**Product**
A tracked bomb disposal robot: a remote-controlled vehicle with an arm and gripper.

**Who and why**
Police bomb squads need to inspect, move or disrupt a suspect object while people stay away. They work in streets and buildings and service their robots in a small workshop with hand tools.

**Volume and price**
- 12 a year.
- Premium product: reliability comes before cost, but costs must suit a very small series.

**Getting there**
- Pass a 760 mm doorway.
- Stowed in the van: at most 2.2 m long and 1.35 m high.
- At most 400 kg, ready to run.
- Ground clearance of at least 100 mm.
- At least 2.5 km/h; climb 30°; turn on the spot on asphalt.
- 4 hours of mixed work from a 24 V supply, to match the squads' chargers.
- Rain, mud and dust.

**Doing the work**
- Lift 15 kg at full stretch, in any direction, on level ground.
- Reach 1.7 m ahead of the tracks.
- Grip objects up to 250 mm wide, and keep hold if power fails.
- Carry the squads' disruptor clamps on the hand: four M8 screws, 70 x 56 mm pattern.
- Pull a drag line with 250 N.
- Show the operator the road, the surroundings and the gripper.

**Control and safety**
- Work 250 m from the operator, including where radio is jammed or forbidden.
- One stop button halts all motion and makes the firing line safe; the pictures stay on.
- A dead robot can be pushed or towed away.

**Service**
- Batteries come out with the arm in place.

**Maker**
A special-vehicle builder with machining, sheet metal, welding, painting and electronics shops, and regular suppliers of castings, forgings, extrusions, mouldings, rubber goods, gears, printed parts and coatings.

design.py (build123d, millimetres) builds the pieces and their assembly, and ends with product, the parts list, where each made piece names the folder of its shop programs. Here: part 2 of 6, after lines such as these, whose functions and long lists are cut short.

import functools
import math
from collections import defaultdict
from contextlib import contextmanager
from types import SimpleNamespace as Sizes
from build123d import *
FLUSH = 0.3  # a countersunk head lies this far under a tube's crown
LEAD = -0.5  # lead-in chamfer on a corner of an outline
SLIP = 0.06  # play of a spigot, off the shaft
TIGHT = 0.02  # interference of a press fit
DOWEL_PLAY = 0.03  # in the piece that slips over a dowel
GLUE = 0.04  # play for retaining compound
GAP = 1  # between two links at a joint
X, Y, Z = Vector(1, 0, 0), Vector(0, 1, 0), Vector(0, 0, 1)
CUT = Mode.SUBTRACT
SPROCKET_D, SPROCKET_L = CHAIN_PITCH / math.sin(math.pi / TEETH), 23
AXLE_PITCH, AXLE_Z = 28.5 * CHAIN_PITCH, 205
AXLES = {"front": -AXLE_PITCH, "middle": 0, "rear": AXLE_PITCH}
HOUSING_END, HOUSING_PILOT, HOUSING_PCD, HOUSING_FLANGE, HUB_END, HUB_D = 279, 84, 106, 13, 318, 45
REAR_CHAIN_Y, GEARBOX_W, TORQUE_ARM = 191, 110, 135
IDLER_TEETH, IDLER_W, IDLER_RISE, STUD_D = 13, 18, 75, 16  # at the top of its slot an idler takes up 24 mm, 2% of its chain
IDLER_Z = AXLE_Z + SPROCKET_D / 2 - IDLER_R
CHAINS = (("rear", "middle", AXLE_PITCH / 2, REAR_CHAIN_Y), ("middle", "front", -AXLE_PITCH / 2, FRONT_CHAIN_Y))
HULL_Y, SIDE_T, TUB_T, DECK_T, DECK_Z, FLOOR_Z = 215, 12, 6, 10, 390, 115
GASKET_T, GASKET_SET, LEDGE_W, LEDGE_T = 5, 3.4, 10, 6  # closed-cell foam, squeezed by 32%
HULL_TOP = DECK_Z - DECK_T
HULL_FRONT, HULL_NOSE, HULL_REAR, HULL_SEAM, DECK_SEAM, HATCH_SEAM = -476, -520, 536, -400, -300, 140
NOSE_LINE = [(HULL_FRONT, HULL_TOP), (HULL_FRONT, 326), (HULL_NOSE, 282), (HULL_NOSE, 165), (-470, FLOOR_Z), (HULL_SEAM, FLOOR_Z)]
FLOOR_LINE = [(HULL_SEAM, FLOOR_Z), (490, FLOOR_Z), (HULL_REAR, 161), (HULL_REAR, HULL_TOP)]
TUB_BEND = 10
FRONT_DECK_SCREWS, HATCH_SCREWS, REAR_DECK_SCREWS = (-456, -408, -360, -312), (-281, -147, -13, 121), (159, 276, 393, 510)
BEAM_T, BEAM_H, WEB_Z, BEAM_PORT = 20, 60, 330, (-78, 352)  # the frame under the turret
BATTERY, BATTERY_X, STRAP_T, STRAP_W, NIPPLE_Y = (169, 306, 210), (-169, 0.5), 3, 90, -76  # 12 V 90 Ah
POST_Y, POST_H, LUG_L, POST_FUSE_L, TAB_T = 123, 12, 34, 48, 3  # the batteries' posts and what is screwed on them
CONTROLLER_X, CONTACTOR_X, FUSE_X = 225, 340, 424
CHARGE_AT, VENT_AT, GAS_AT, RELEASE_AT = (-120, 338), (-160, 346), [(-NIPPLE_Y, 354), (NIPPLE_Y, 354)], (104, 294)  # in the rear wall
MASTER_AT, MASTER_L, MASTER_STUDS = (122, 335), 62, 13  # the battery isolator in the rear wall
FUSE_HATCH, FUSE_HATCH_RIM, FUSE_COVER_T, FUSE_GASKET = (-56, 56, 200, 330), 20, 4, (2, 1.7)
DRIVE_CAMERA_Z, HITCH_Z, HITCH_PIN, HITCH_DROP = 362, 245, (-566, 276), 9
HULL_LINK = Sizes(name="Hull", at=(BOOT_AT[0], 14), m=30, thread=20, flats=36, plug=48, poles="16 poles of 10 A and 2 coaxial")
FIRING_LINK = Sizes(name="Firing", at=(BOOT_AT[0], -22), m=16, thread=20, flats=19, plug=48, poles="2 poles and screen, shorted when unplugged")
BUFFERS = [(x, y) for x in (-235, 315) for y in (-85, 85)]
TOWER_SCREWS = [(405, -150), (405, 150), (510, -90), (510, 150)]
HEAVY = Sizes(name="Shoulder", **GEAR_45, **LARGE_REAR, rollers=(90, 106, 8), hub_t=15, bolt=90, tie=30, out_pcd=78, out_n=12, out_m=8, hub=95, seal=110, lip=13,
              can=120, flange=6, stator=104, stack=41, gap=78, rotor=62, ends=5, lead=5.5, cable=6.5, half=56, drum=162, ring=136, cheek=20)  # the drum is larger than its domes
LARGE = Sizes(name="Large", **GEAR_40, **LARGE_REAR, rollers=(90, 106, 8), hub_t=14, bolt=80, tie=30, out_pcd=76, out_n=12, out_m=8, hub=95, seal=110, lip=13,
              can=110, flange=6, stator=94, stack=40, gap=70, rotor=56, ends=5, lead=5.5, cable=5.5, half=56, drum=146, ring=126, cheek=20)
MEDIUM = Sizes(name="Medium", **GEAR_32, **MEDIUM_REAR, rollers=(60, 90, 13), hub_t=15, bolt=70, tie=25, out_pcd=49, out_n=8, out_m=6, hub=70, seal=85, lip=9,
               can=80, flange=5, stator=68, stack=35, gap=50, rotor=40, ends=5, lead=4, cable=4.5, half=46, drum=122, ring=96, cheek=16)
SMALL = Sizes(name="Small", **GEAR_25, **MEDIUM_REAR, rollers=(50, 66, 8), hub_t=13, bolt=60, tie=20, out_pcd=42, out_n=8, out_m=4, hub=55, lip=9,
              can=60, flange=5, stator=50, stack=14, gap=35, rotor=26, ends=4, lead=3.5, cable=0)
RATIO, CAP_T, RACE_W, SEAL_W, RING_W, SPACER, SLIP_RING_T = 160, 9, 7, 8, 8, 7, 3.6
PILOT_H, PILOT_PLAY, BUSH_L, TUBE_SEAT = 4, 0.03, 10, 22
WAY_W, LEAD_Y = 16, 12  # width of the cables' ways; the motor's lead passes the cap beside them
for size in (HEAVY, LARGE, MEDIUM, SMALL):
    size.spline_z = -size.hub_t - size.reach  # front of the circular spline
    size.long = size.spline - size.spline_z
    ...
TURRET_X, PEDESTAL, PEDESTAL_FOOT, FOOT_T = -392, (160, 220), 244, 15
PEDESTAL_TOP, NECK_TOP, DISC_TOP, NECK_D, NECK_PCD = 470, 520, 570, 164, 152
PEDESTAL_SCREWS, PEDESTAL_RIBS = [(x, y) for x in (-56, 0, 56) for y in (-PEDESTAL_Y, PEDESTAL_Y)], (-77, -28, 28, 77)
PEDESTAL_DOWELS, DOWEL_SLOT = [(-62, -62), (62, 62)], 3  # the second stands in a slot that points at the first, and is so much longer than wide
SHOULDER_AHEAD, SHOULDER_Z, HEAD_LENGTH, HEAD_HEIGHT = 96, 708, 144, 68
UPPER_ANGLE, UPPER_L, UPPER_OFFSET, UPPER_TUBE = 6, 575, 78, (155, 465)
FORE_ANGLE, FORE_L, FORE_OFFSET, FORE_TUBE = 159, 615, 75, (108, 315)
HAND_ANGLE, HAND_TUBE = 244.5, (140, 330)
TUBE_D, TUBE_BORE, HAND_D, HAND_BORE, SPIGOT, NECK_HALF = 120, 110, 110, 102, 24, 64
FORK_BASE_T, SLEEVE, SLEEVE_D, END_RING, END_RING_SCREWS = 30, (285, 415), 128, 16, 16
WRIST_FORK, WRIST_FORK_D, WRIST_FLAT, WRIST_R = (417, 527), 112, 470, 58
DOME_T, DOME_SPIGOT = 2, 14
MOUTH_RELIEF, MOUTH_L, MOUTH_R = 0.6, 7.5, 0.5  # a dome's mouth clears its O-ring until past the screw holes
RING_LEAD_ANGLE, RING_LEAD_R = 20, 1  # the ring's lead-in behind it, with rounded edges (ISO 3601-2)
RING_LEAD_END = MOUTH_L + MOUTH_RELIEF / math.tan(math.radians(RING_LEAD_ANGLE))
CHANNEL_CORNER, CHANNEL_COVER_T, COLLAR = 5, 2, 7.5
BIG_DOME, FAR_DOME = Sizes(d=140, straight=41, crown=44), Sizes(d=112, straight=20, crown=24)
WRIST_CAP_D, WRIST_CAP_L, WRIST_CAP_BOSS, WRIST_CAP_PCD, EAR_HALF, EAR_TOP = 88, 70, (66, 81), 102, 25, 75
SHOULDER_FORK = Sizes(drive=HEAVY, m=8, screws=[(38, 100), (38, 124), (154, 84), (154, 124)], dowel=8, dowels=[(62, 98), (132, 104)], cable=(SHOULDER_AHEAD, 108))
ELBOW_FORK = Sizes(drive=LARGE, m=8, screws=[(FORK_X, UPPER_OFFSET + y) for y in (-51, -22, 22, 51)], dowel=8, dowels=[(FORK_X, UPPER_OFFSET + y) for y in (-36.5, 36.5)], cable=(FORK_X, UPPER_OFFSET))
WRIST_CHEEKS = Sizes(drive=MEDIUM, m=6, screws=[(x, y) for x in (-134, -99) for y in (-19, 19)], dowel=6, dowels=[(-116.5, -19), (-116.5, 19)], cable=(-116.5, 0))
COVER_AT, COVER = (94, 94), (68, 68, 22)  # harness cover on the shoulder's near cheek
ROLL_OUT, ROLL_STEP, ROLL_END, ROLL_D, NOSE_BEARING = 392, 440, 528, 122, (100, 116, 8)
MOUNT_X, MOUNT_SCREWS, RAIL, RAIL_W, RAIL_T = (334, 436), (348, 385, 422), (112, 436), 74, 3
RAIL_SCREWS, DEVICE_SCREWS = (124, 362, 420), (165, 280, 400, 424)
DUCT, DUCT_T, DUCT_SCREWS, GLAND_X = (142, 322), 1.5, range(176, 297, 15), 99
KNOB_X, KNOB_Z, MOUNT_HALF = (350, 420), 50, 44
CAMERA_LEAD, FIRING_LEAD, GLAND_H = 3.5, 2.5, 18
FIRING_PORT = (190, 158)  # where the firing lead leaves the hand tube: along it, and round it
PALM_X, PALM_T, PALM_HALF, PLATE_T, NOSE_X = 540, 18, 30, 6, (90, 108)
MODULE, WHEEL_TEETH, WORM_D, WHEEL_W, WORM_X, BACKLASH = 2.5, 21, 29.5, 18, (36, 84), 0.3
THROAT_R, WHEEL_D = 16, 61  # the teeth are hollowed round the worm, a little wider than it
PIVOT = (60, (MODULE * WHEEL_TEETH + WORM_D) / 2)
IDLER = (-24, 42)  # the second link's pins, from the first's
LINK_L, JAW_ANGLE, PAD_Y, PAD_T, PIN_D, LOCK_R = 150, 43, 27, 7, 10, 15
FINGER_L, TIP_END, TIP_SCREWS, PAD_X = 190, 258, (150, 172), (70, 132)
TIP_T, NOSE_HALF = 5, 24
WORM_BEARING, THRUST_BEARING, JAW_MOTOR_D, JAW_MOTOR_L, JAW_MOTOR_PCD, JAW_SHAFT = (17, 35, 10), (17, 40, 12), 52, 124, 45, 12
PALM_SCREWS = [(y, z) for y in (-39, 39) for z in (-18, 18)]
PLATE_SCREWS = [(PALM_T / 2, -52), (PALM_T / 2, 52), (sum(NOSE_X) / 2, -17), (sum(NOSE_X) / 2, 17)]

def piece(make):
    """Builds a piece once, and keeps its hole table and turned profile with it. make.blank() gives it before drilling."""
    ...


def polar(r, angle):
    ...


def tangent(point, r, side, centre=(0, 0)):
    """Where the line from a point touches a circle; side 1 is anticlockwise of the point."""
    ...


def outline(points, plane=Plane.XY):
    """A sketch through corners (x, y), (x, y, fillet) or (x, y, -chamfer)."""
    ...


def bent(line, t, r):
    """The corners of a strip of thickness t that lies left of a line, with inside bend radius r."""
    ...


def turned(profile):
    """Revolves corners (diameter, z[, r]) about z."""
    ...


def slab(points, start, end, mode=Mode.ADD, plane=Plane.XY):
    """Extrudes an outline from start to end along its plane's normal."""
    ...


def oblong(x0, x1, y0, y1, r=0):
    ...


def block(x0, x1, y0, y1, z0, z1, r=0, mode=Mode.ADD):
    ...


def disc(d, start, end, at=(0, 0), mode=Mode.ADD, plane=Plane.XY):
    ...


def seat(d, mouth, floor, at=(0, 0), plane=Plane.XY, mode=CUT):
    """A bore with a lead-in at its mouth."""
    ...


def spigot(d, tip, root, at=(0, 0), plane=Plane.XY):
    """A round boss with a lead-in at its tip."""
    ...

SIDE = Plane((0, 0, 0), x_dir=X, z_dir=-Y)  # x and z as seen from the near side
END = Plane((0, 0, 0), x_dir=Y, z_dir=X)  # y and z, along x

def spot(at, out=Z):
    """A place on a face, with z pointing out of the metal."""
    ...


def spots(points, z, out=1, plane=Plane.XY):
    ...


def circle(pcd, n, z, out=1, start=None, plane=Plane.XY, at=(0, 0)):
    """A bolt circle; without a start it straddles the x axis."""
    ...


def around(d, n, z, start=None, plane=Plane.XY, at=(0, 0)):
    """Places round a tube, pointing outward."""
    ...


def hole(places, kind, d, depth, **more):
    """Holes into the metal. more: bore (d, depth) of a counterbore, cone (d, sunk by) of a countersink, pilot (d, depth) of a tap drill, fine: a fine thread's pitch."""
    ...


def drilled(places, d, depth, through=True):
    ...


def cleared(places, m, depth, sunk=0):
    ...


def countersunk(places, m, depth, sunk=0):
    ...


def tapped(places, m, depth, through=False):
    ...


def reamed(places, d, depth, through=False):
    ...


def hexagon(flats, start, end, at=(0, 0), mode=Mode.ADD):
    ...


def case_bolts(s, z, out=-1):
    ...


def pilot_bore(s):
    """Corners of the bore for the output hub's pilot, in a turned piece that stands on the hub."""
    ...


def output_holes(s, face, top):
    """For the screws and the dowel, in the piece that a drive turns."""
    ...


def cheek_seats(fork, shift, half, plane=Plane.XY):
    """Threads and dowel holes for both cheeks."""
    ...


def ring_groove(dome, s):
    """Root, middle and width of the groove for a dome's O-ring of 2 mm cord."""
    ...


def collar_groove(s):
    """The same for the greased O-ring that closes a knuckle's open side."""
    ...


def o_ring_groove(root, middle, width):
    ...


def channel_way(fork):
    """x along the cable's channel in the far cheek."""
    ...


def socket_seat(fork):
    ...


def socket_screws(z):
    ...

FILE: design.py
@piece
def make_channel_cover(fork):
    """Keeps the cable off the knuckle, and water out of the dome."""
    start, end, r = fork.drive.hub / 2 + 1, round(math.hypot(*fork.cable)) - 15, WAY_W / 2
    with BuildPart() as strip:
        slab([(start, -r, CHANNEL_CORNER), (end, -r), (end, r), (start, r, CHANNEL_CORNER)], 0, CHANNEL_COVER_T)
    return strip.part


def cheek(fork, sketch, far, dome):
    """A fork's cheek, with z = 0 on its inner face and +z outward. The far one takes the reducer's output, the near one the trunnion's bearing."""
    s, t = fork.drive, fork.drive.cheek
    flip = lambda points: [(x, y if far else -y) for x, y in points]
    extrude(sketch if far else mirror(sketch, Plane.XZ, mode=Mode.PRIVATE), amount=t, dir=Z)
    if dome:
        inside = dome.d - 2 * DOME_T
        land = inside - 0.4
        foot = land + 2 * MOUTH_RELIEF  # fills the dome's mouth under its screws
        spigot(land, t + DOME_SPIGOT, t)
        disc(foot, t, t + MOUTH_L)
        o_ring_groove(*ring_groove(dome, s))
    if far:
        floor, face = t - 8, -s.lip - GAP
        spigot(s.hub, face, 0)
        seat(s.bore, face, face + PILOT_H + 0.5)
        disc(inside - 12, floor, t + DOME_SPIGOT, mode=CUT)
        slab(oblong(s.hub / 2 + 1, math.hypot(*fork.cable) + 8, -WAY_W / 2, WAY_W / 2, CHANNEL_CORNER), 0, t - 4, CUT, channel_way(fork))
        drilled([spot((0, 0, floor))], s.tube + 2, floor - face)
        output_holes(s, face, floor)
        tapped([socket_seat(fork) * where for where in socket_screws(0)], 3, 5.4)
    else:
        spigot(s.d - 0.4, -COLLAR, 0)
        o_ring_groove(*collar_groove(s))
        seat(s.ring + GLUE, -COLLAR, RING_W)
        disc(s.ring - 9, 0, t + DOME_SPIGOT, mode=CUT)
    if dome:
        tapped(dome_screws(foot, t), 4, MOUTH_RELIEF + (6 if far else (inside - s.ring + 9) / 2 + 0.2), through=True)
    cleared(spots(flip(fork.screws), t), fork.m, t, fork.m + 0.5)
    reamed(spots(flip(fork.dowels), 0, -1), fork.dowel + DOWEL_PLAY, 11)


def dome_screws(d, z):
    return around(d, 3, z + 4.5, start=90)


def nearest(sketch, point):
    return sketch.vertices().sort_by_distance((*point, 0))[0]


@piece
def make_shoulder_cheek(far):
    r, low, notch = HEAVY.drum / 2, SHOULDER_Z - DISC_TOP, (85, 56)
    front, back = SHOULDER_AHEAD - HEAD_LENGTH / 2, SHOULDER_AHEAD + HEAD_LENGTH / 2
    with BuildSketch() as shape:
        Circle(r)
        Polygon((0, 0), (53, 20), notch, (back, 56), (back, low), (front, low), tangent((front, low), r, 1), align=None)
        fillet(nearest(shape, (70, 40)), 12)
        fillet(nearest(shape, notch), 12)
        fillet(nearest(shape, (back, 56)), 10)
    with BuildPart() as plate:
        cheek(SHOULDER_FORK, shape.sketch, far, BIG_DOME)
        if not far:
            drilled([spot((SHOULDER_FORK.cable[0], -SHOULDER_FORK.cable[1], LARGE.cheek))], 22, LARGE.cheek)
            tapped(spots([(COVER_AT[0] + x, -COVER_AT[1] + y) for x, y in COVER_SCREWS], LARGE.cheek), 4, 10)
    return plate.part


COVER_SCREWS = [(x * (COVER[0] / 2 - 6), y * (COVER[1] / 2 - 6)) for x in (-1, 1) for y in (-1, 1)]


@piece
def make_harness_cover():
    x, y, high = COVER[0] / 2, COVER[1] / 2, COVER[2]
    with BuildPart() as cover:
        block(-x, x, -y, y, 0, high, 4)
        block(-x + 10, x - 10, -y + 5, y - 5, 0, high - 4, 10, CUT)
        block(-x + 11, x - 11, -y + 11, y - 11, high - 1.5, high, 6, CUT)
        cleared(spots(COVER_SCREWS, high), 4, high, 4.5)
    return cover.part


@piece
def make_elbow_cheek(far):
    r, start = LARGE.drum / 2, UPPER_TUBE[1] - UPPER_L
    top, low = UPPER_OFFSET - NECK_HALF, UPPER_OFFSET + NECK_HALF
    with BuildSketch() as shape:
        Circle(r)
        Polygon((0, 0), tangent((start + FORK_BASE_T, low), r, -1), (start + FORK_BASE_T, low), (start, low), (start, top), (-r + 20, top), align=None)
        fillet(nearest(shape, (-r, top)), 10)
        fillet(nearest(shape, (start + FORK_BASE_T, low)), 25)
        fillet([nearest(shape, (start, low)), nearest(shape, (start, top))], 4)
    with BuildPart() as plate:
        cheek(ELBOW_FORK, shape.sketch, far, BIG_DOME)
    return plate.part


@piece
def make_wrist_cheek(far):
    start, half = WRIST_FLAT + GAP - FORE_L, 32
    with BuildSketch() as shape:
        Circle(WRIST_R)
        Polygon((0, 0), tangent((start, half), WRIST_R, -1), (start, half), (start, -half), tangent((start, -half), WRIST_R, 1), align=None)
        fillet([nearest(shape, (start, half)), nearest(shape, (start, -half))], 8)
        if far:  # an ear for a strap
            add(outline(oblong(-EAR_HALF, EAR_HALF, 0, EAR_TOP, 4)))
            fillet([nearest(shape, (x, 52)) for x in (-EAR_HALF, EAR_HALF)], 10)
            add(outline(oblong(6 - EAR_HALF, EAR_HALF - 6, WRIST_R + 1, EAR_TOP - 5, 5.4)), mode=CUT)
    with BuildPart() as plate:
        cheek(WRIST_CHEEKS, shape.sketch, far, FAR_DOME if far else None)
        for side in (-1, 1):  # pockets either side of a rib
            slab([(-89, side * 11, 5.2), (-62, side * 11, 5.2), (-58, side * 38, 5.2), (-89, side * 32, 5.2)], MEDIUM.cheek - 6, MEDIUM.cheek, CUT)
        if not far:
            tapped(circle(WRIST_CAP_PCD, 6, MEDIUM.cheek), 3, 6)
    return plate.part


def crown(d, straight, high):
    """For a dome's outline of a straight, a knuckle and a crown, from its rim to its pole: the knuckle radius, the crown radius and the crown's half angle in degrees."""
    r, knuckle = d / 2, 0.72 * high
    big = ((r - knuckle) ** 2 + high ** 2 - knuckle ** 2) / (2 * (high - knuckle))
    return knuckle, big, math.degrees(math.asin((r - knuckle) / (big - knuckle)))


def dome_wall(d, straight, high, t):
    """The corners of a dome's wall; a corner's fillet is the whole arc."""
    knuckle, big, angle = crown(d, straight, high)
    a, b = math.tan(math.radians(45 - angle / 2)), math.tan(math.radians(angle / 2))
    side = lambda w: [(d - 2 * w, straight + (knuckle - w) * a, knuckle - w), (2 * (big - w) * b, straight + high - w, big - w), (0, straight + high - w)]
    return side(0) + side(t)[::-1]


@piece
def make_dome(dome):
    """It goes on over a greased O-ring."""
    bore = dome.d - 2 * DOME_T
    mouth = bore + 2 * MOUTH_RELIEF
    with BuildPart() as shell:
        turned([(dome.d, 0), *dome_wall(dome.d, dome.straight, dome.crown, DOME_T), (bore, RING_LEAD_END, RING_LEAD_R), (mouth, MOUTH_L, RING_LEAD_R), (mouth, 0, MOUTH_R)])
        cleared(dome_screws(dome.d, 0), 4, DOME_T + 0.5)
    return shell.part


@piece
def make_wrist_cap():
    d, flange, (boss, top) = WRIST_CAP_D, 2 * WRIST_R - 3, WRIST_CAP_BOSS
    with BuildPart() as cap:
        turned([(flange, 0), (flange, 6, -1), (d, 6), (d, WRIST_CAP_L, 5), (boss, WRIST_CAP_L), (boss, top, 10), (0, top),
                (0, top - 3), (boss - 6, top - 3, 7), (boss - 6, WRIST_CAP_L - 3, -1), (d - 5, WRIST_CAP_L - 3, 2.5), (d - 5, 0, LEAD)])
        cleared(circle(WRIST_CAP_PCD, 6, 6), 3, 6, 3.2)
    return cap.part


def knuckle(s, face, offset, bore, deep, passage, m):
    """The seat of a drive cartridge, and the spigot for the link's tube at x = face."""
    at = (offset, 0)
    spigot(bore - SLIP, face + SPIGOT, face, at, END)
    seat(s.d, -s.half, s.half - s.lip)
    disc(s.rollers[1] - 5, 0, s.half, mode=CUT)
    seat(s.seal, s.half, s.half - SEAL_W - 0.5)
    disc(bore - 16, face + SPIGOT - deep, face + SPIGOT, at, CUT, END)
    y, z, d, end = passage
    drilled([spot((face + SPIGOT - deep, y, z), X)], d, face + SPIGOT - deep - end, through=False)
    tapped(case_bolts(s, s.half, 1), s.m, s.lip, through=True)
    tapped(tube_screws(bore - SLIP, face + SPIGOT / 2, offset), m, 8.5, through=True)


def tube_screws(d, x, offset=0):
    return around(d, 8, x, plane=END, at=(offset, 0))


@piece
def make_shoulder_knuckle():
    s, face = HEAVY, UPPER_TUBE[0]
    with BuildPart() as root:
        with BuildSketch() as shape:
            Circle(s.drum / 2)
            Polygon(*[p[:2] for p in oblong(0, face, -NECK_HALF, NECK_HALF)], align=None)
            fillet([nearest(shape, (50, y)) for y in (-NECK_HALF, NECK_HALF)], 20)
        extrude(amount=s.half, both=True)
        for side in (-1, 1):  # the neck's corners are cut back to the flange
            for up in (-1, 1):
                slab([(side * NECK_HALF, up * 38), (side * NECK_HALF, up * s.half), (side * 46, up * s.half)], face - 26, face, CUT, END)
            block(86, face - 32, -NECK_HALF + 8, NECK_HALF - 8, *sorted((side * (s.half - 4), side * s.half)), 9.9, CUT)  # a pocket leaves a rim
        knuckle(s, face, 0, TUBE_BORE, 78, (0, -29, 32, 56), 5)
    return root.part


@piece
def make_elbow_knuckle():
    s, face, r = LARGE, FORE_TUBE[0], LARGE.drum / 2
    top, low = FORE_OFFSET + NECK_HALF, FORE_OFFSET - NECK_HALF
    with BuildPart() as root:
        with BuildSketch() as shape:
            Circle(r)
            Polygon((0, 0), (r - 20, low), (face, low), (face, top), (52, top), tangent((52, top), r, 1), align=None)
            fillet(nearest(shape, (r, low)), 10)
            fillet(nearest(shape, (52, top)), 14)
        extrude(amount=s.half, both=True)
        for side in (-1, 1):  # pockets leave a rim and a rib
            slab([(-6, 80, 5.2), (54, 80, 5.2), (54, 130, 5.2)], *sorted((side * (s.half - 22), side * s.half)), CUT)
            slab([(62, 66, 5.2), (94, 24, 5.2), (94, 130, 5.2), (62, 130, 5.2)], *sorted((side * (s.half - 5), side * s.half)), CUT)
        knuckle(s, face, FORE_OFFSET, TUBE_BORE, 70, (66, -33, 24, 18), 5)
    return root.part


@piece
def make_wrist_knuckle():
    s, face, half = MEDIUM, HAND_TUBE[0], HAND_D / 2
    with BuildPart() as root:
        with BuildSketch() as shape:
            Circle(s.drum / 2)
            Polygon(*[p[:2] for p in oblong(0, face, -half, half)], align=None)
            fillet([nearest(shape, (26, y)) for y in (-half, half)], 20)
        extrude(amount=s.half, both=True)
        slab(oblong(-half, half, -half, half, -14), 82, face, plane=END)
        for side in (-1, 1):
            for up in (-1, 1):
                slab([(side * half, up * (half - 14)), (side * half, up * half), (side * (half - 14), up * half)], 82, face, CUT, END)
            block(92, face - 10, -half + 22, half - 22, *sorted((side * (half - 3), side * half)), 9.9, CUT)
        knuckle(s, face, 0, HAND_BORE, 72, (0, -28, 24, 46), 4)
        tapped([spot((RAIL_SCREWS[0], half, 0), Y)], 5, 12.2, through=True)
        tapped([spot((GLAND_X, half, 0), Y)], 10, 12.4, through=True)
    return root.part


# ================================================================ links: tubes and their ends, turned about z
def link_tube(d, bore, length):
    turned([(bore, 0, LEAD), (d, 0, LEAD), (d, length, LEAD), (bore, length, LEAD)])


@piece
def make_upper_tube():
    length = UPPER_TUBE[1] - UPPER_TUBE[0]
    with BuildPart() as tube:
        link_tube(TUBE_D, TUBE_BORE, length)
        countersunk(around(TUBE_D, 8, SPIGOT / 2) + around(TUBE_D, 8, length - SPIGOT / 2), 5, 5.5, FLUSH)
    return tube.part


SLEEVE_SCREWS = (SLEEVE[0] + 16, SLEEVE[1] - END_RING / 2)


@piece
def make_forearm_tube():
    with BuildPart() as tube:
        link_tube(TUBE_D, TUBE_BORE, FORE_TUBE[1] - FORE_TUBE[0])
        countersunk(around(TUBE_D, 8, SPIGOT / 2), 5, 5.5, FLUSH)
        tapped(around(TUBE_D, 8, SLEEVE_SCREWS[0] - FORE_TUBE[0]), 5, 5.5, through=True)
    return tube.part


@piece
def make_hand_tube():
    length = HAND_TUBE[1] - HAND_TUBE[0]
    with BuildPart() as tube:
        link_tube(HAND_D, HAND_BORE, length)
        countersunk(around(HAND_D, 8, SPIGOT / 2) + around(HAND_D, 8, length - SPIGOT / 2), 4, 4.5, FLUSH)
        tapped([place for x in DUCT_SCREWS for place in around(HAND_D, 2, x - HAND_TUBE[0], start=90)], 4, 4.5, through=True)
        drilled(around(HAND_D, 1, FIRING_PORT[0] - HAND_TUBE[0], start=FIRING_PORT[1]), 7, 4.5)  # potted round the lead
    return tube.part


@piece
def make_elbow_fork_base():
    """x = 0 at the upper tube's end."""
    half = LARGE.half + GAP
    with BuildPart() as base:
        slab(oblong(-NECK_HALF, NECK_HALF, -half, half), 0, FORK_BASE_T, plane=END)
        spigot(TUBE_BORE - SLIP, -SPIGOT, 0, plane=END)
        disc(TUBE_BORE - 16, -SPIGOT, -2, mode=CUT, plane=END)
        disc(68, -2, FORK_BASE_T - 4, mode=CUT, plane=END)
        cheek_seats(ELBOW_FORK, (UPPER_L - UPPER_TUBE[1], -UPPER_OFFSET), half)
        drilled([spot((FORK_BASE_T / 2, 0, half))], 20, half - 30, through=False)
        tapped(tube_screws(TUBE_BORE - SLIP, -SPIGOT / 2), 5, 8.5, through=True)
        tapped(spots(REST_SCREWS, NECK_HALF, 1, SIDE), 5, 12)
    return base.part


REST_SCREWS = [(FORK_BASE_T / 2, -20), (FORK_BASE_T / 2, 20)]
REST_T, REST_BUFFER, REST_H = 8, -34, 27


@piece
def make_rest_plate():
    """Carries the buffer under the folded forearm."""
    with BuildPart() as plate:
        block(-48, FORK_BASE_T - 6, -30, 30, 0, REST_T, 5)
        countersunk(spots(REST_SCREWS, REST_T), 5, REST_T)
        tapped([spot((REST_BUFFER, 0, REST_T))], 8, REST_T, through=True)
    return plate.part


@piece
def make_rest_buffer():
    with BuildPart() as buffer:
        turned([(0, -REST_T + 1), (8, -REST_T + 1), (8, 0), (38, 0), (38, REST_H, 7), (0, REST_H)])
    return buffer.part


@piece
def make_roll_sleeve():
    length, socket = SLEEVE[1] - SLEEVE[0], FORE_TUBE[1] - SLEEVE[0]
    seam = lambda z: [(SLEEVE_D, z - 0.75), (SLEEVE_D - 1.2, z - 0.75), (SLEEVE_D - 1.2, z + 0.75), (SLEEVE_D, z + 0.75)]
    with BuildPart() as sleeve:
        turned([(TUBE_D + SLIP, 0, LEAD), (SLEEVE_D, 0, -2), *seam(73), (SLEEVE_D, length, -1.5), (MEDIUM.d, length, LEAD), (MEDIUM.d, socket), (TUBE_D + SLIP, socket)])
        countersunk(around(SLEEVE_D, 8, SLEEVE_SCREWS[0] - SLEEVE[0]), 5, 4.4, FLUSH)
        countersunk(around(SLEEVE_D, END_RING_SCREWS, SLEEVE_SCREWS[1] - SLEEVE[0]), 5, 9.5, FLUSH)
    return sleeve.part


@piece
def make_roll_end_ring():
    s = MEDIUM
    with BuildPart() as ring:
        turned([(s.seal, 0, LEAD), (s.d - SLIP, 0, LEAD), (s.d - SLIP, END_RING, LEAD), (s.seal, END_RING, LEAD)])
        tapped(case_bolts(s, 0), s.m, 11)
        tapped(around(s.d - SLIP, END_RING_SCREWS, END_RING / 2), 5, 13, through=True)
    return ring.part


FORE_OUT, FORK_FLOOR, FORK_BORE = SLEEVE[1] - END_RING, 28, 74


@piece
def make_wrist_fork_base():
    """z = 0 on the forearm roll's output; the wrist's axis lies along y."""
    s, half = MEDIUM, MEDIUM.half + GAP
    start, end = (x - FORE_OUT for x in WRIST_FORK)
    wrist = Plane((0, 0, FORE_L - FORE_OUT), x_dir=Z, z_dir=Y)
    with BuildPart() as base:
        turned([(s.tube + 2, PILOT_H + 0.5), *pilot_bore(s), (s.hub, 0, -1), (s.hub, start), (WRIST_FORK_D, start, -1), (WRIST_FORK_D, end, -3), (FORK_BORE + 8, end, LEAD), (FORK_BORE + 8, end - 6),
                (FORK_BORE, end - 6), (FORK_BORE, FORK_FLOOR), (s.tube + 2, FORK_FLOOR)])
        for side in (-1, 1):
            slab(oblong(WRIST_FLAT - FORE_L, 0, -WRIST_FORK_D, WRIST_FORK_D), *sorted((side * half, side * WRIST_FORK_D)), CUT, wrist)
        output_holes(s, 0, FORK_FLOOR)
        cheek_seats(WRIST_CHEEKS, (0, 0), half, wrist)
        drilled(spots([WRIST_CHEEKS.cable], half, 1, wrist), 18, 12)
    return base.part


@piece
def make_fork_plug():
    with BuildPart() as plug:
        turned([(0, 0), (FORK_BORE + 7.9, 0, LEAD), (FORK_BORE + 7.9, 6), (0, 6)])
    return plug.part


# ================================================================ hand
@piece
def make_roll_housing():
    """z is the distance from the wrist's axis; +x is the hand's outer side."""
    s, start, (_, race, wide) = SMALL, HAND_TUBE[1], NOSE_BEARING
    lip_d, mouth = s.rollers[1] - 5, ROLL_OUT - s.long - s.flange - 1
    with BuildPart() as housing:
        turned([(HAND_BORE - 14, start - SPIGOT, LEAD), (HAND_BORE - SLIP, start - SPIGOT, LEAD), (HAND_BORE - SLIP, start), (HAND_D, start), (HAND_D, ROLL_STEP), (ROLL_D, ROLL_STEP, -1), (ROLL_D, ROLL_END, LEAD),
                (race + GLUE, ROLL_END, LEAD), (race + GLUE, ROLL_END - wide), (race - 3, ROLL_END - wide), (race - 3, ROLL_STEP + 6), (HAND_D - 18, ROLL_STEP + 6), (HAND_D - 18, ROLL_OUT + s.lip),
                (lip_d, ROLL_OUT + s.lip), (lip_d, ROLL_OUT), (s.d, ROLL_OUT), (s.d, mouth, LEAD), (HAND_BORE - 14, mouth)])
        tapped(case_bolts(s, ROLL_OUT + s.lip, 1), s.m, s.lip, through=True)
        tapped(around(HAND_BORE - SLIP, 8, start - SPIGOT / 2), 4, 7.4, through=True)
        for z in MOUNT_SCREWS:
            tapped(around(HAND_D, 2, z, start=90), 5, 12.9, through=True)
        tapped([spot((HAND_D / 2, 0, z), X) for z in RAIL_SCREWS[1:]], 5, 12.9, through=True)
    return housing.part


BARREL_FLOOR, BARREL_BORE, PALM_DOWEL = 15, 58, 44


@piece
def make_barrel():
    """Turns with the hand roll's output, and holds the jaw motor."""
    s, end, (race, _, wide) = SMALL, PALM_X - ROLL_OUT, NOSE_BEARING
    nose = ROLL_END - ROLL_OUT
    with BuildPart() as barrel:
        turned([(s.tube + 2, PILOT_H + 0.5), *pilot_bore(s), (s.hub, 0, LEAD), (s.hub, s.lip + 1), (66, s.lip + 1, -1), (66, nose - wide - 2), (race - GLUE, nose - wide - 2, -1), (race - GLUE, nose), (race + 5, nose), (race + 5, end, -1),
                (BARREL_BORE, end, LEAD), (BARREL_BORE, BARREL_FLOOR), (s.tube + 2, BARREL_FLOOR)])
        output_holes(s, 0, BARREL_FLOOR)
        tapped(spots([(z, y) for y, z in PALM_SCREWS], end), 6, 14)
        hole([spot((0, -PALM_DOWEL, end))], "ream", 6 + DOWEL_PLAY, 9, pilot=(5.8, 9.1))
    return barrel.part


MOUNT_TOP = 66


@piece
def make_tool_mount():
    """A saddle on each side of the hand, for disruptor clamps."""
    x0, x1 = MOUNT_X
    with BuildPart() as mount:
        block(x0, x1, -MOUNT_HALF, MOUNT_HALF, 38, MOUNT_TOP - 4, 6)
        for x in (x0 + 16, x1 - 16):
            for y in (-28, 28):
                disc(22, MOUNT_TOP - 4, MOUNT_TOP, (x, y))
                tapped([spot((x, y, MOUNT_TOP))], 8, 10)
        disc(HAND_D + 0.02, x0, x1, mode=CUT, plane=END)
        cleared(spots([(x, 0) for x in MOUNT_SCREWS], MOUNT_TOP - 4), 5, 8)
        for side in (-1, 1):
            tapped(knob_spots(side), 6, 8.5)
    return mount.part


def knob_spots(side, out=0):
    return [spot((x, side * (MOUNT_HALF + out), KNOB_Z), Y * side) for x in KNOB_X]


@piece
def make_knob():
    with BuildPart() as knob:
        turned([(0, -7), (6, -7), (6, 0), (10, 0), (10, 6), (18, 6, 2), (18, 18, 3), (0, 18)])
    return knob.part


TERMINALS_T = 9


@piece
def make_firing_terminals():
    y = MOUNT_HALF + TERMINALS_T
    with BuildPart() as terminals:
        slab(oblong(KNOB_X[0] - 10, KNOB_X[1] + 10, KNOB_Z - 9, KNOB_Z + 9, 3), MOUNT_HALF, y, plane=SIDE)
        for side in (-1, 1):
            disc(11, y, y + 14, (sum(KNOB_X) / 2 + side * 9.5, KNOB_Z), plane=SIDE)
        cleared(knob_spots(-1, TERMINALS_T), 6, TERMINALS_T)
    return terminals.part


@piece
def make_device_rail():
    half, low = RAIL_W / 2, HAND_D / 2
    with BuildPart() as rail:
        slab(bent([(low + 26, half), (low, half), (low, -half), (low + 26, -half)], RAIL_T, RAIL_T), *RAIL, plane=END)
        countersunk([spot((x, low + RAIL_T, 0), Y) for x in RAIL_SCREWS], 5, RAIL_T, -0.6)
        for side in (-1, 1):
            cleared(spots([(x, low + 19) for x in DEVICE_SCREWS], side * half, side), 4, RAIL_T)
    return rail.part


@piece
def make_duct():
    """Shields the firing lead along the hand's inner side."""
    r = HAND_D / 2 + DUCT_T
    with BuildPart() as duct:
        slab(bent([(9, r), (-26, r), (-62, 26), (-62, -26), (-26, -r), (9, -r)], DUCT_T, 2), *DUCT, plane=END)
        for side in (-1, 1):
            cleared(spots([(x, 0) for x in DUCT_SCREWS], side * r, side), 4, DUCT_T)
    return duct.part


@piece
def make_duct_strip():
    with BuildPart() as strip:
        block(*DUCT, -20, 9, 0, 2, 2)
        cleared(spots([(x, 0) for x in DUCT_SCREWS], 2), 4, 2)
    return strip.part


def device_threads(xs):
    for side in (-1, 1):
        tapped(spots([(x, HAND_D / 2 + 19) for x in xs], side * (RAIL_W / 2 - RAIL_T), side), 4, 9)

@piece
def make_aiming_unit():
    low, half = HAND_D / 2 + RAIL_T + 4, RAIL_W / 2 - RAIL_T
    with BuildPart() as unit:
        slab(oblong(low, 120, -half, half, -4), 140, 302, plane=END)
        slab(oblong(low, 112, -half + 4, half - 4, -4), 302, 380, plane=END)
        slab(oblong(84, 124, -half - 5, half - 2, 3), 296, 310, plane=END)  # clamp band
        disc(12, -half - 10, -half - 5, (303, 94))  # its screw
        slab(oblong(low + 6, 104, -16, 16, 5), 116, 140, plane=END)
        for x, d, top in ((215, 20, 150), (215, 24, 178), (170, 20, 130), (330, 16, 126)):  # plug and knobs
            disc(d, -top, -top + 30, (x, 0), plane=SIDE)
        slab(oblong(84, 116, half, 66, 5), 200, 300, plane=END)  # the optical head looks past the camera
        for y in (92, 108):
            disc(12, 297, 300, (y, 53), CUT, END)
        device_threads(DEVICE_SCREWS[:2])
    return unit.part


@piece
def make_hand_camera():
    low, half = HAND_D / 2 + RAIL_T + 4, RAIL_W / 2 - RAIL_T
    with BuildPart() as camera:
        slab(oblong(low, 108, -half, half, 4), 382, 440, plane=END)
        slab(oblong(low + 4, 128, -half, half, 12), 420, 506, plane=END)
        disc(44, 506, 514, (98, 0), plane=END)
        disc(36, 510, 514, (98, 0), CUT, END)
        for side in (-1, 1):  # lamps
            disc(20, 400, 500, (116, side * 25), plane=END)
        device_threads(DEVICE_SCREWS[2:])
    return camera.part


@piece
def make_gland(m, flats, thread, leads):
    """leads: diameter and x of each hole in its insert."""
    with BuildPart() as gland:
        turned([(0, -thread), (m, -thread), (m, 0), (flats - 1, 0), (flats - 1, GLAND_H, 2), (0, GLAND_H)])
        hexagon(flats, 0, 5)
        for d, x in leads:
            disc(d, -thread, GLAND_H, (x, 0), CUT)
    return gland.part


# ================================================================ gripper
@piece
def make_palm():
    _, race, wide = WORM_BEARING
    with BuildPart() as palm:
        slab(oblong(-60, 60, -PALM_HALF, PALM_HALF), 0, PALM_T, plane=END)
        spigot(BARREL_BORE - PILOT_PLAY, -3, 0, plane=END)
        disc(JAW_MOTOR_D + 0.6, -3, 0, mode=CUT, plane=END)
        reamed([spot((PALM_T, PALM_DOWEL, 0), X)], 6 - TIGHT, PALM_T, through=True)
        seat(race + GLUE, PALM_T, PALM_T - wide, plane=END)
        disc(30, 0, PALM_T, mode=CUT, plane=END)
        cleared(spots(PALM_SCREWS, PALM_T, 1, END), 6, PALM_T, 6.5)
        cleared(circle(JAW_MOTOR_PCD, 4, PALM_T, start=0, plane=END), 4, PALM_T, 4.5)
        for side in (-1, 1):
            tapped(spots(PLATE_SCREWS[:2], side * PALM_HALF, side), 6, 12)
    return palm.part


@piece
def make_palm_nose():
    _, race, wide = THRUST_BEARING
    with BuildPart() as nose:
        slab(oblong(-NOSE_HALF, NOSE_HALF, -PALM_HALF, PALM_HALF), *NOSE_X, plane=END)
        seat(race + GLUE, NOSE_X[0], NOSE_X[0] + wide, plane=END)
        disc(race - 6, NOSE_X[0], NOSE_X[0] + wide + 2, mode=CUT, plane=END)
        for side in (-1, 1):
            tapped(spots(PLATE_SCREWS[2:], side * PALM_HALF, side), 6, 10)
    return nose.part


PINS = [(x, side * y) for side in (-1, 1) for x, y in (PIVOT, (PIVOT[0] + IDLER[0], PIVOT[1] + IDLER[1]))]


@piece
def make_palm_plate():
    half = [(0, 60, 4), (24, 96, 10), (48, 96, 10), (78, 52, 10), (NOSE_X[1], 24, 6)]
    with BuildPart() as plate:
        slab([(x, -y, r) for x, y, r in half] + half[::-1], 0, PLATE_T)
        cleared(spots(PLATE_SCREWS, PLATE_T), 6, PLATE_T)
        reamed(spots(PINS, PLATE_T), PIN_D - TIGHT, PLATE_T, through=True)
    return plate.part


WORM_PIN = 25


@piece
def make_worm():
    """z is x of the palm. One start, right-handed; its lead angle of 4.8 degrees locks itself."""
    lead, (bore, _, wide), (z0, z1) = math.pi * MODULE, WORM_BEARING, WORM_X
    end = NOSE_X[0] + THRUST_BEARING[2]
    tip, root, flank = WORM_D / 2 + MODULE, WORM_D / 2 - 1.25 * MODULE, math.tan(math.radians(20))
    width = lambda r: lead / 4 + BACKLASH / 2 + (r - WORM_D / 2) * flank
    start = PIVOT[0] - 4 * lead
    groove = outline([(root, start - width(root)), (tip + 0.5, start - width(tip + 0.5)), (tip + 0.5, start + width(tip + 0.5)), (root, start + width(root))], Plane.XZ)
    one_turn = Solid.sweep(groove, Wire([Edge.make_helix(lead, lead, WORM_D / 2, center=(0, 0, start))]), is_frenet=True)
    with BuildPart() as worm:
        turned([(JAW_SHAFT, PALM_T - wide, LEAD), (bore + 0.01, PALM_T - wide, LEAD), (bore + 0.01, PALM_T), (22, PALM_T), (22, z0), (2 * tip, z0), (2 * tip, z1), (22, z1), (22, NOSE_X[0]),
                (bore + 0.01, NOSE_X[0]), (bore + 0.01, end, LEAD), (0, end), (0, 34), (JAW_SHAFT, 34)])
        for k in range(8):
            add(one_turn.moved(Pos(0, 0, k * lead)), mode=CUT)
        reamed([spot((11, 0, WORM_PIN), X)], 5, 22, through=True)
    return worm.part


def hollow(z):
    """How far the wheel's teeth rise toward its faces."""
    return THROAT_R - math.sqrt(THROAT_R ** 2 - z ** 2)


def tooth_gap(z):
    """The section of the gap that faces +x."""
    r, pressure, rise = MODULE * WHEEL_TEETH / 2, math.radians(20), hollow(z)
    base, root, top = r * math.cos(pressure), r - 1.25 * MODULE + rise, r + MODULE + 0.8 * (1 + rise)
    involute = lambda a: math.tan(a) - a
    tooth = (math.pi * MODULE / 2 - BACKLASH) / 2 + rise * math.tan(pressure)
    half = lambda q: 180 / WHEEL_TEETH - math.degrees(tooth / r + involute(pressure) - involute(math.acos(min(base / q, 1))))
    twist = math.degrees(z * MODULE / WORM_D / r)
    up, down = ([Vector(*polar(q, twist + side * half(q)), z) for q in (root + (top - root) * k / 6 for k in range(7))] for side in (-1, 1))
    return Wire([Edge.make_spline(up), Edge.make_line(up[-1], down[-1]), Edge.make_spline(down[::-1]), Edge.make_line(down[0], up[0])])


@piece
def make_worm_wheel():
    """Throated: its teeth wrap the worm, and bear on it along a line (480 MPa at the rated grip)."""
    half, throat, bore = WHEEL_W / 2, MODULE * (WHEEL_TEETH + 2), PIN_D + 0.04
    wrap = math.acos(1 - (WHEEL_D - throat) / 2 / THROAT_R)
    edge, corner = THROAT_R * math.sin(wrap), throat - 2 * THROAT_R * (1 / math.cos(wrap) - 1)
    gap = Solid.make_loft([tooth_gap((half + 0.3) * k / 3) for k in range(-3, 4)])
    with BuildPart() as wheel:
        turned([(bore, -half), (WHEEL_D, -half), (WHEEL_D, -edge), (corner, 0, THROAT_R), (WHEEL_D, edge), (WHEEL_D, half), (bore, half)])
        with PolarLocations(0, WHEEL_TEETH, start_angle=90):
            add(gap, mode=CUT)
        reamed(circle(2 * LOCK_R, 2, half, start=LOCK_ANGLE), 6, WHEEL_W, through=True)
    return wheel.part


@piece
def make_grease_case():
    """One of two halves, which shut the worm and the teeth in mesh in with their grease."""
    half = [(PALM_T, 56), (44, 56), PIVOT, (PIVOT[0], NOSE_HALF), (NOSE_X[0], NOSE_HALF)]
    with BuildPart() as case:
        slab([(x, -y) for x, y in half] + half[::-1], 0, PALM_HALF - 0.1)
        disc(WORM_D + 2 * MODULE + 2, PALM_T, NOSE_X[0], mode=CUT, plane=END)
        for side in (-1, 1):
            disc(WHEEL_D + 1, 0, WHEEL_W / 2 + 0.4, (PIVOT[0], side * PIVOT[1]), CUT)
            disc(2 * LINK_BOSS + 0.8, 0, PALM_HALF, (PIVOT[0], side * PIVOT[1]), CUT)
    return case.part


LOCK_ANGLE, LINK_HALF, LINK_BOSS, ROOT_HALF = 90 + JAW_ANGLE, PALM_HALF - 0.2, 21, 10


def link(slots):
    """Pin holes and the slots that take the wheel and the finger's root."""
    for x0, x1, half in slots:
        slab(oblong(x0, x1, -half, half, 5.5), -30, 30, CUT, SIDE)
    reamed([spot((0, 0, LINK_HALF))], PIN_D + 0.03, 2 * LINK_HALF, through=True)
    reamed([spot((LINK_L, 0, LINK_HALF))], PIN_D - TIGHT, 2 * LINK_HALF, through=True)


@piece
def make_drive_link():
    with BuildPart() as bar:
        with BuildSketch() as shape:
            with Locations((LINK_L / 2, 0)):
                SlotCenterToCenter(LINK_L, 18)
            Circle(LINK_BOSS)
            fillet([nearest(shape, (19, y)) for y in (-9, 9)], 14)
        extrude(amount=LINK_HALF, both=True)
        link([(-40, 35, WHEEL_W / 2 + 0.1), (LINK_L - 32, LINK_L + 30, ROOT_HALF + 0.2)])
        slab(oblong(46, LINK_L - 44, -19, 19, 6), -30, 30, CUT, SIDE)
        reamed(circle(2 * LOCK_R, 2, LINK_HALF, start=90), 6 - TIGHT, 2 * LINK_HALF, through=True)
    return bar.part


@piece
def make_idler_link():
    with BuildPart() as bar:
        with BuildSketch():
            with Locations((LINK_L / 2, 0)):
                SlotCenterToCenter(LINK_L, 16)
        extrude(amount=LINK_HALF, both=True)
        link([(LINK_L - 32, LINK_L + 30, ROOT_HALF + 0.2)])
        for side in (-1, 1):
            slab(oblong(22, LINK_L - 50, -22, 22, 6), *sorted((side * 3, side * 8)), CUT, SIDE)
    return bar.part


TIP_SEAT = 7


@piece
def make_finger():
    """About the drive link's pin; the pad lies toward -y."""
    face, (ix, iy) = PAD_T - PAD_Y, IDLER
    with BuildPart() as finger:
        slab([(-8, face, 8), (FINGER_L, face), (FINGER_L, -5, 6), (64, 4, 40), (24, 12, 30), (ix + 2, iy + 17, 9), (ix - 16, iy + 2, 9), (-12, -2, 10)], -24, 24)
        for side in (-1, 1):
            block(-60, 18, -40, 70, *sorted((side * ROOT_HALF, side * 24)), mode=CUT)
            block(64, FINGER_L, -40, 70, *sorted((side * 19, side * 24)), mode=CUT)
        slab(oblong(TIP_SCREWS[0] - 9, TIP_SCREWS[1] + 9, -7, 7, 7), -20, -face - TIP_SEAT, CUT, SIDE)
        reamed(spots([(0, 0), IDLER], ROOT_HALF), PIN_D + 0.03, 2 * ROOT_HALF, through=True)
        cleared([spot((x, face + TIP_SEAT, 0), Y) for x in TIP_SCREWS], 5, TIP_SEAT)
    return finger.part


@piece
def make_finger_tip():
    with BuildPart() as tip:
        slab([(PAD_X[1] + 4, -13, 3), (FINGER_L + 6, -13, 20), (TIP_END, -4, 3), (TIP_END, 4, 3), (FINGER_L + 6, 13, 20), (PAD_X[1] + 4, 13, 3)], 0, TIP_T)
        tapped(spots([(x, 0) for x in TIP_SCREWS], TIP_T), 5, TIP_T, through=True)
    return tip.part


@piece
def make_tip_facing():
    """Level with the pad, so that only rubber touches the load."""
    with BuildPart() as facing:
        slab([(FINGER_L + 8, -12, 2), (TIP_END - 2, -3.8, 2), (TIP_END - 2, 3.8, 2), (FINGER_L + 8, 12, 2)], 0, PAD_T - TIP_T)
    return facing.part


@piece
def make_finger_pad():
    with BuildPart() as pad:
        block(*PAD_X, -18, 18, 0, PAD_T, 3)
    return pad.part


@piece
def make_jaw_motor(moving):
    with BuildPart() as motor:
        if moving:
            turned([(0, -10), (JAW_SHAFT - 0.03, -10), (JAW_SHAFT - 0.03, 32, LEAD), (0, 32)])
            drilled([spot((JAW_SHAFT / 2, 0, WORM_PIN), X)], 5, JAW_SHAFT)
        else:
            turned([(0, -JAW_MOTOR_L), (46, -JAW_MOTOR_L), (46, -106), (JAW_MOTOR_D - 2, -106, -1), (JAW_MOTOR_D - 2, -50), (JAW_MOTOR_D, -50), (JAW_MOTOR_D, 0, LEAD), (30 - SLIP, 0), (30 - SLIP, 3), (JAW_SHAFT + 0.1, 3), (JAW_SHAFT + 0.1, -10.2), (0, -10.2)])
            tapped(circle(JAW_MOTOR_PCD, 4, 0, start=0), 4, 9)
    return motor.part


# ================================================================ hull: built in the robot's own coordinates
INSIDE, INNER_FLOOR = HULL_Y - SIDE_T, FLOOR_Z + TUB_T
SPROCKET_R = SPROCKET_D / 2
LEDGE_Z = HULL_TOP - GASKET_SET - LEDGE_T
STRAP_X = (BATTERY_X[0] - BATTERY[0] / 2 - 0.5, BATTERY_X[1] + BATTERY[0] / 2 + 0.5)
CLEAT, CLEAT_L = 15, 280
CLEAT_AT, CLEAT_HOLES = (sum(BATTERY_X) / 2, (BATTERY[1] + CLEAT) / 2 + 0.5), (-110, 0, 110)
CLEAT_SCREWS = [(CLEAT_AT[0] + x, side * CLEAT_AT[1]) for x in CLEAT_HOLES for side in (-1, 1)]
STRAP_SCREWS = [(x, y) for x in (STRAP_X[0] - 22, STRAP_X[1] + 22) for y in (-28, 28)]
FUSE_COVER_SCREWS = [(side * (FUSE_HATCH[1] + FUSE_HATCH_RIM / 2), z) for side in (-1, 1) for z in (FUSE_HATCH[2], sum(FUSE_HATCH[2:]) / 2, FUSE_HATCH[3])]
UNIT_SCREWS = {CONTROLLER_X: [(x, y) for x in (-62, 62) for y in (-32, 32)], CONTACTOR_X: [(0, -32), (0, 32)], FUSE_X: [(-46, 0), (46, 0)]}
RELEASES = [(side * RELEASE_AT[0], RELEASE_AT[1]) for side in (-1, 1)]
HITCH_SCREWS = [(y, HITCH_Z + z) for y in (-19, 19) for z in (-22, 2)]
DRIVE_CAMERA_SCREWS = [(y, DRIVE_CAMERA_Z - 4) for y in (-36, 36)]
DECK_SCREWS = lambda xs: [(x, side * (HULL_Y - SIDE_T / 2)) for x in xs for side in (-1, 1)]


def housing_screws(z, out=1, **where):
    return circle(HOUSING_PCD, 4, z, out, **where)


@piece
def make_hull_side():
    """In x and z of the robot, about its own middle plane; the same plate serves both sides."""
    half, r = SIDE_T / 2, 6
    with BuildPart() as side:
        slab([NOSE_LINE[0], (*NOSE_LINE[1], TUB_BEND), *[(*p, TUB_BEND + TUB_T) for p in NOSE_LINE[2:-1] + FLOOR_LINE[1:-1]], FLOOR_LINE[-1]], -half, half, plane=SIDE)
        for x in AXLES.values():
            disc(HOUSING_PILOT + 0.3, -half, half, (x, AXLE_Z), CUT, SIDE)
            tapped(housing_screws(half, plane=SIDE, at=(x, AXLE_Z)), 8, SIDE_T, through=True)
        for _, _, x, _ in CHAINS:  # slots for the idlers
            slab(oblong(x - r, x + r, IDLER_Z - r, IDLER_Z + IDLER_RISE + r, r), -half, half, CUT, SIDE)
        cleared(spots([(AXLE_PITCH, AXLE_Z + TORQUE_ARM)], half, 1, SIDE), 10, SIDE_T)
        tapped(spots([(x, 0) for x in FRONT_DECK_SCREWS + HATCH_SCREWS + REAR_DECK_SCREWS], HULL_TOP), 6, 16)
    return side.part


@piece
def make_hull_nose():
    with BuildPart() as nose:
        slab(bent(NOSE_LINE, TUB_T, TUB_BEND), -INSIDE, INSIDE, plane=SIDE)
        cleared(spots(HITCH_SCREWS, HULL_NOSE, -1, END), 8, TUB_T)
        cleared(spots(DRIVE_CAMERA_SCREWS, HULL_FRONT, -1, END), 6, TUB_T)
        drilled(spots([(0, DRIVE_CAMERA_Z - 4)], HULL_FRONT, -1, END), 12, TUB_T)
    return nose.part


@piece
def make_hull_floor():
    with BuildPart() as floor:
        slab(bent(FLOOR_LINE, TUB_T, TUB_BEND), -INSIDE, INSIDE, plane=SIDE)
        slab(oblong(*FUSE_HATCH, 12), HULL_REAR - TUB_T, HULL_REAR, CUT, END)
        tapped(spots(FUSE_COVER_SCREWS, HULL_REAR, 1, END), 5, TUB_T, through=True)
        tapped(spots(STRAP_SCREWS + CLEAT_SCREWS + [(at + x, y) for at, points in UNIT_SCREWS.items() for x, y in points], INNER_FLOOR), 5, TUB_T, through=True)
        drilled(spots([CHARGE_AT, MASTER_AT], HULL_REAR, 1, END), 22.5, TUB_T)
        drilled(spots([VENT_AT, *GAS_AT, *RELEASES], HULL_REAR, 1, END), 12.5, TUB_T)
    return floor.part


@piece
def make_fuse_cover(thick, ring=False):
    """Closes the hand hole over the fuses; as a ring, its gasket."""
    (y0, y1, z0, z1), rim = FUSE_HATCH, FUSE_HATCH_RIM
    with BuildPart() as cover:
        block(y0 - rim, y1 + rim, z0 - rim / 2, z1 + rim / 2, 0, thick, 8)
        if ring:
            block(*FUSE_HATCH, 0, thick, 12, CUT)
        cleared(spots(FUSE_COVER_SCREWS, thick), 5, thick)
    return cover.part


@piece
def make_cross_beam():
    """From side to side behind the turret; with the two webs it takes the arm's moment off the deck."""
    with BuildPart() as beam:
        slab(oblong(-INSIDE, INSIDE, LEDGE_Z - BEAM_H, LEDGE_Z), -BEAM_T / 2, BEAM_T / 2, plane=END)
        drilled(spots([BEAM_PORT], BEAM_T / 2, 1, END), 20, BEAM_T)
    return beam.part


@piece
def make_turret_web():
    """From the nose to the cross beam, flush with the hull's rim; the pedestal's screws go through the deck into it."""
    x0, x1 = HULL_FRONT + TUB_T, DECK_SEAM - BEAM_T / 2
    front, back = x0 + LEDGE_W + 0.5, DECK_SEAM - 12.5
    with BuildPart() as web:
        slab([(x0, WEB_Z), (x1, WEB_Z), (x1, LEDGE_Z), (back, LEDGE_Z), (back, HULL_TOP), (front, HULL_TOP), (front, LEDGE_Z), (x0, LEDGE_Z)], -BEAM_T / 2, BEAM_T / 2, plane=SIDE)
        tapped(spots([(TURRET_X + x, 0) for x, y in PEDESTAL_SCREWS if y > 0], HULL_TOP), 10, 23)
    return web.part


@piece
def make_deck_frame(thick):
    """The ledge inside the hull's rim, or the gasket on it, with a bar under each seam of the decks. The decks are screwed down on metal beside it."""
    x0, x1, half = HULL_FRONT + TUB_T, HULL_REAR - TUB_T, INSIDE - LEDGE_W
    with BuildPart() as frame:
        block(x0, x1, -INSIDE, INSIDE, 0, thick)
        block(x0 + LEDGE_W, DECK_SEAM - 12, -half, half, 0, thick, 8, CUT)
        block(DECK_SEAM + 12, HATCH_SEAM - 12, -half, half, 0, thick, 8, CUT)
        block(HATCH_SEAM + 12, x1 - LEDGE_W, -half, half, 0, thick, 8, CUT)
    return frame.part


@piece
def make_front_deck():
    with BuildPart() as deck:
        block(HULL_FRONT, DECK_SEAM, -HULL_Y, HULL_Y, 0, DECK_T, 2)
        disc(LARGE.d + 4, 0, DECK_T, (TURRET_X, 0), CUT)
        cleared(spots(DECK_SCREWS(FRONT_DECK_SCREWS), DECK_T), 6, DECK_T)
        cleared(spots([(TURRET_X + x, y) for x, y in PEDESTAL_SCREWS], DECK_T), 10, DECK_T)
        reamed(spots([(TURRET_X + x, y) for x, y in PEDESTAL_DOWELS], DECK_T), 8 - TIGHT, DECK_T, through=True)
    return deck.part


@piece
def make_battery_hatch():
    """Comes off with tower and arm in place, once the box is unplugged and lifted off its four buffers. The harness runs beside its opening."""
    with BuildPart() as hatch:
        block(DECK_SEAM + 0.5, HATCH_SEAM, -HULL_Y, HULL_Y, 0, DECK_T, 2)
        cleared(spots(DECK_SCREWS(HATCH_SCREWS), DECK_T), 6, DECK_T)
        tapped(spots([p for p in BUFFERS if p[0] < HATCH_SEAM], DECK_T), 8, DECK_T, through=True)
    return hatch.part


@piece
def make_rear_deck():
    with BuildPart() as deck:
        block(HATCH_SEAM + 0.5, HULL_REAR, -HULL_Y, HULL_Y, 0, DECK_T, 2)
        for link in (HULL_LINK, FIRING_LINK):
            drilled(spots([link.at], DECK_T), link.m + 0.5, DECK_T)
        cleared(spots(DECK_SCREWS(REAR_DECK_SCREWS), DECK_T), 6, DECK_T)
        tapped(spots([p for p in BUFFERS if p[0] > HATCH_SEAM] + TOWER_SCREWS, DECK_T), 8, DECK_T, through=True)
    return deck.part


@piece
def make_battery():
    """Its plus post, the one with the wide collar, lies toward +y."""
    long, wide, high = BATTERY
    with BuildPart() as battery:
        slab([(-long / 2, 0), (long / 2, 0), (long / 2, high, 5), (-long / 2, high, 5)], -wide / 2, wide / 2, plane=SIDE)
        disc(28, high, high + 3, (0, POST_Y))
        for side in (-1, 1):
            disc(18, high, high + POST_H, (0, side * POST_Y))
            tapped([spot((0, side * POST_Y, high + POST_H))], 8, POST_H)
        block(-6, 6, NIPPLE_Y - 6, NIPPLE_Y + 6, high, high + 21, 3)  # elbow for the gas hose
    return battery.part


@piece
def make_battery_lug():
    with BuildPart() as lug:
        slab([(-9, -9, 8), (16, -9, 4), (16, 9, 4), (-9, 9, 8)], 0, TAB_T)
        disc(12, 12, LUG_L, (0, 6.5), plane=END)
        cleared([spot((0, 0, TAB_T))], 8, TAB_T)
    return lug.part


@piece
def make_post_fuse():
    """A bar on the plus post, with the fuse and the lead's lug under one insulating cap."""
    with BuildPart() as fuse:
        block(-10, POST_FUSE_L - 4, -10, 10, 0, TAB_T, 4)
        block(POST_FUSE_L - 28, POST_FUSE_L, -13, 13, -4, 26, 4)
        cleared([spot((0, 0, TAB_T))], 8, TAB_T)
    return fuse.part


@piece
def make_battery_isolator(key):
    """The switch, which goes through the wall from inside, or its key; the wall's outer face is z = 0."""
    with BuildPart() as switch:
        if key:
            disc(10, 2, 22)
            slab(oblong(-24, 24, 18, 34, 6), -3, 3, plane=SIDE)
        else:
            turned([(0, 16 - TUB_T - MASTER_L), (50, 16 - TUB_T - MASTER_L, 3), (50, -TUB_T), (22, -TUB_T), (22, 14, LEAD), (10, 14), (10, 2), (0, 2)])
            for side in (-1, 1):
                disc(16, -TUB_T - MASTER_L, 16 - TUB_T - MASTER_L, (side * MASTER_STUDS, 0))  # M10 studs under their boots
    return switch.part


@piece
def make_battery_strap():
    (x0, x1), top = STRAP_X, BATTERY[2] + GASKET_SET
    with BuildPart() as strap:
        slab(bent([(x0 - 32, 0), (x0, 0), (x0, top), (x1, top), (x1, 0), (x1 + 32, 0)], STRAP_T, STRAP_T), -STRAP_W / 2, STRAP_W / 2, plane=SIDE)
        cleared(spots(STRAP_SCREWS, STRAP_T), 5, STRAP_T)
    return strap.part


@piece
def make_battery_pad():
    with BuildPart() as pad:
        block(-20, 20, -STRAP_W / 2 + 5, STRAP_W / 2 - 5, 0, GASKET_T, 3)
    return pad.part


@piece
def make_battery_cleat():
    with BuildPart() as cleat:
        block(-CLEAT_L / 2, CLEAT_L / 2, -CLEAT / 2, CLEAT / 2, 0, CLEAT)
        cleared(spots([(x, 0) for x in CLEAT_HOLES], CLEAT), 5, CLEAT)
    return cleat.part


UNIT_FOOT = 5


@piece
def make_hull_unit(at):
    """Traction controller, main contactor or fuse block, on its foot"""
    with BuildPart() as unit:
        if at == CONTROLLER_X:
            block(-70, 70, -42, 42, 0, UNIT_FOOT, 4)
            block(-54, 54, -42, 42, UNIT_FOOT, 34, 3)
        elif at == CONTACTOR_X:
            block(-14, 14, -40, 40, 0, UNIT_FOOT, 8)
            disc(50, 0, 62)
        else:
            block(-52, 52, -48, 48, 0, UNIT_FOOT, 4)
            block(-40, 40, -48, 48, UNIT_FOOT, 30, 3)
        cleared(spots(UNIT_SCREWS[at], UNIT_FOOT), 5, UNIT_FOOT)
    return unit.part
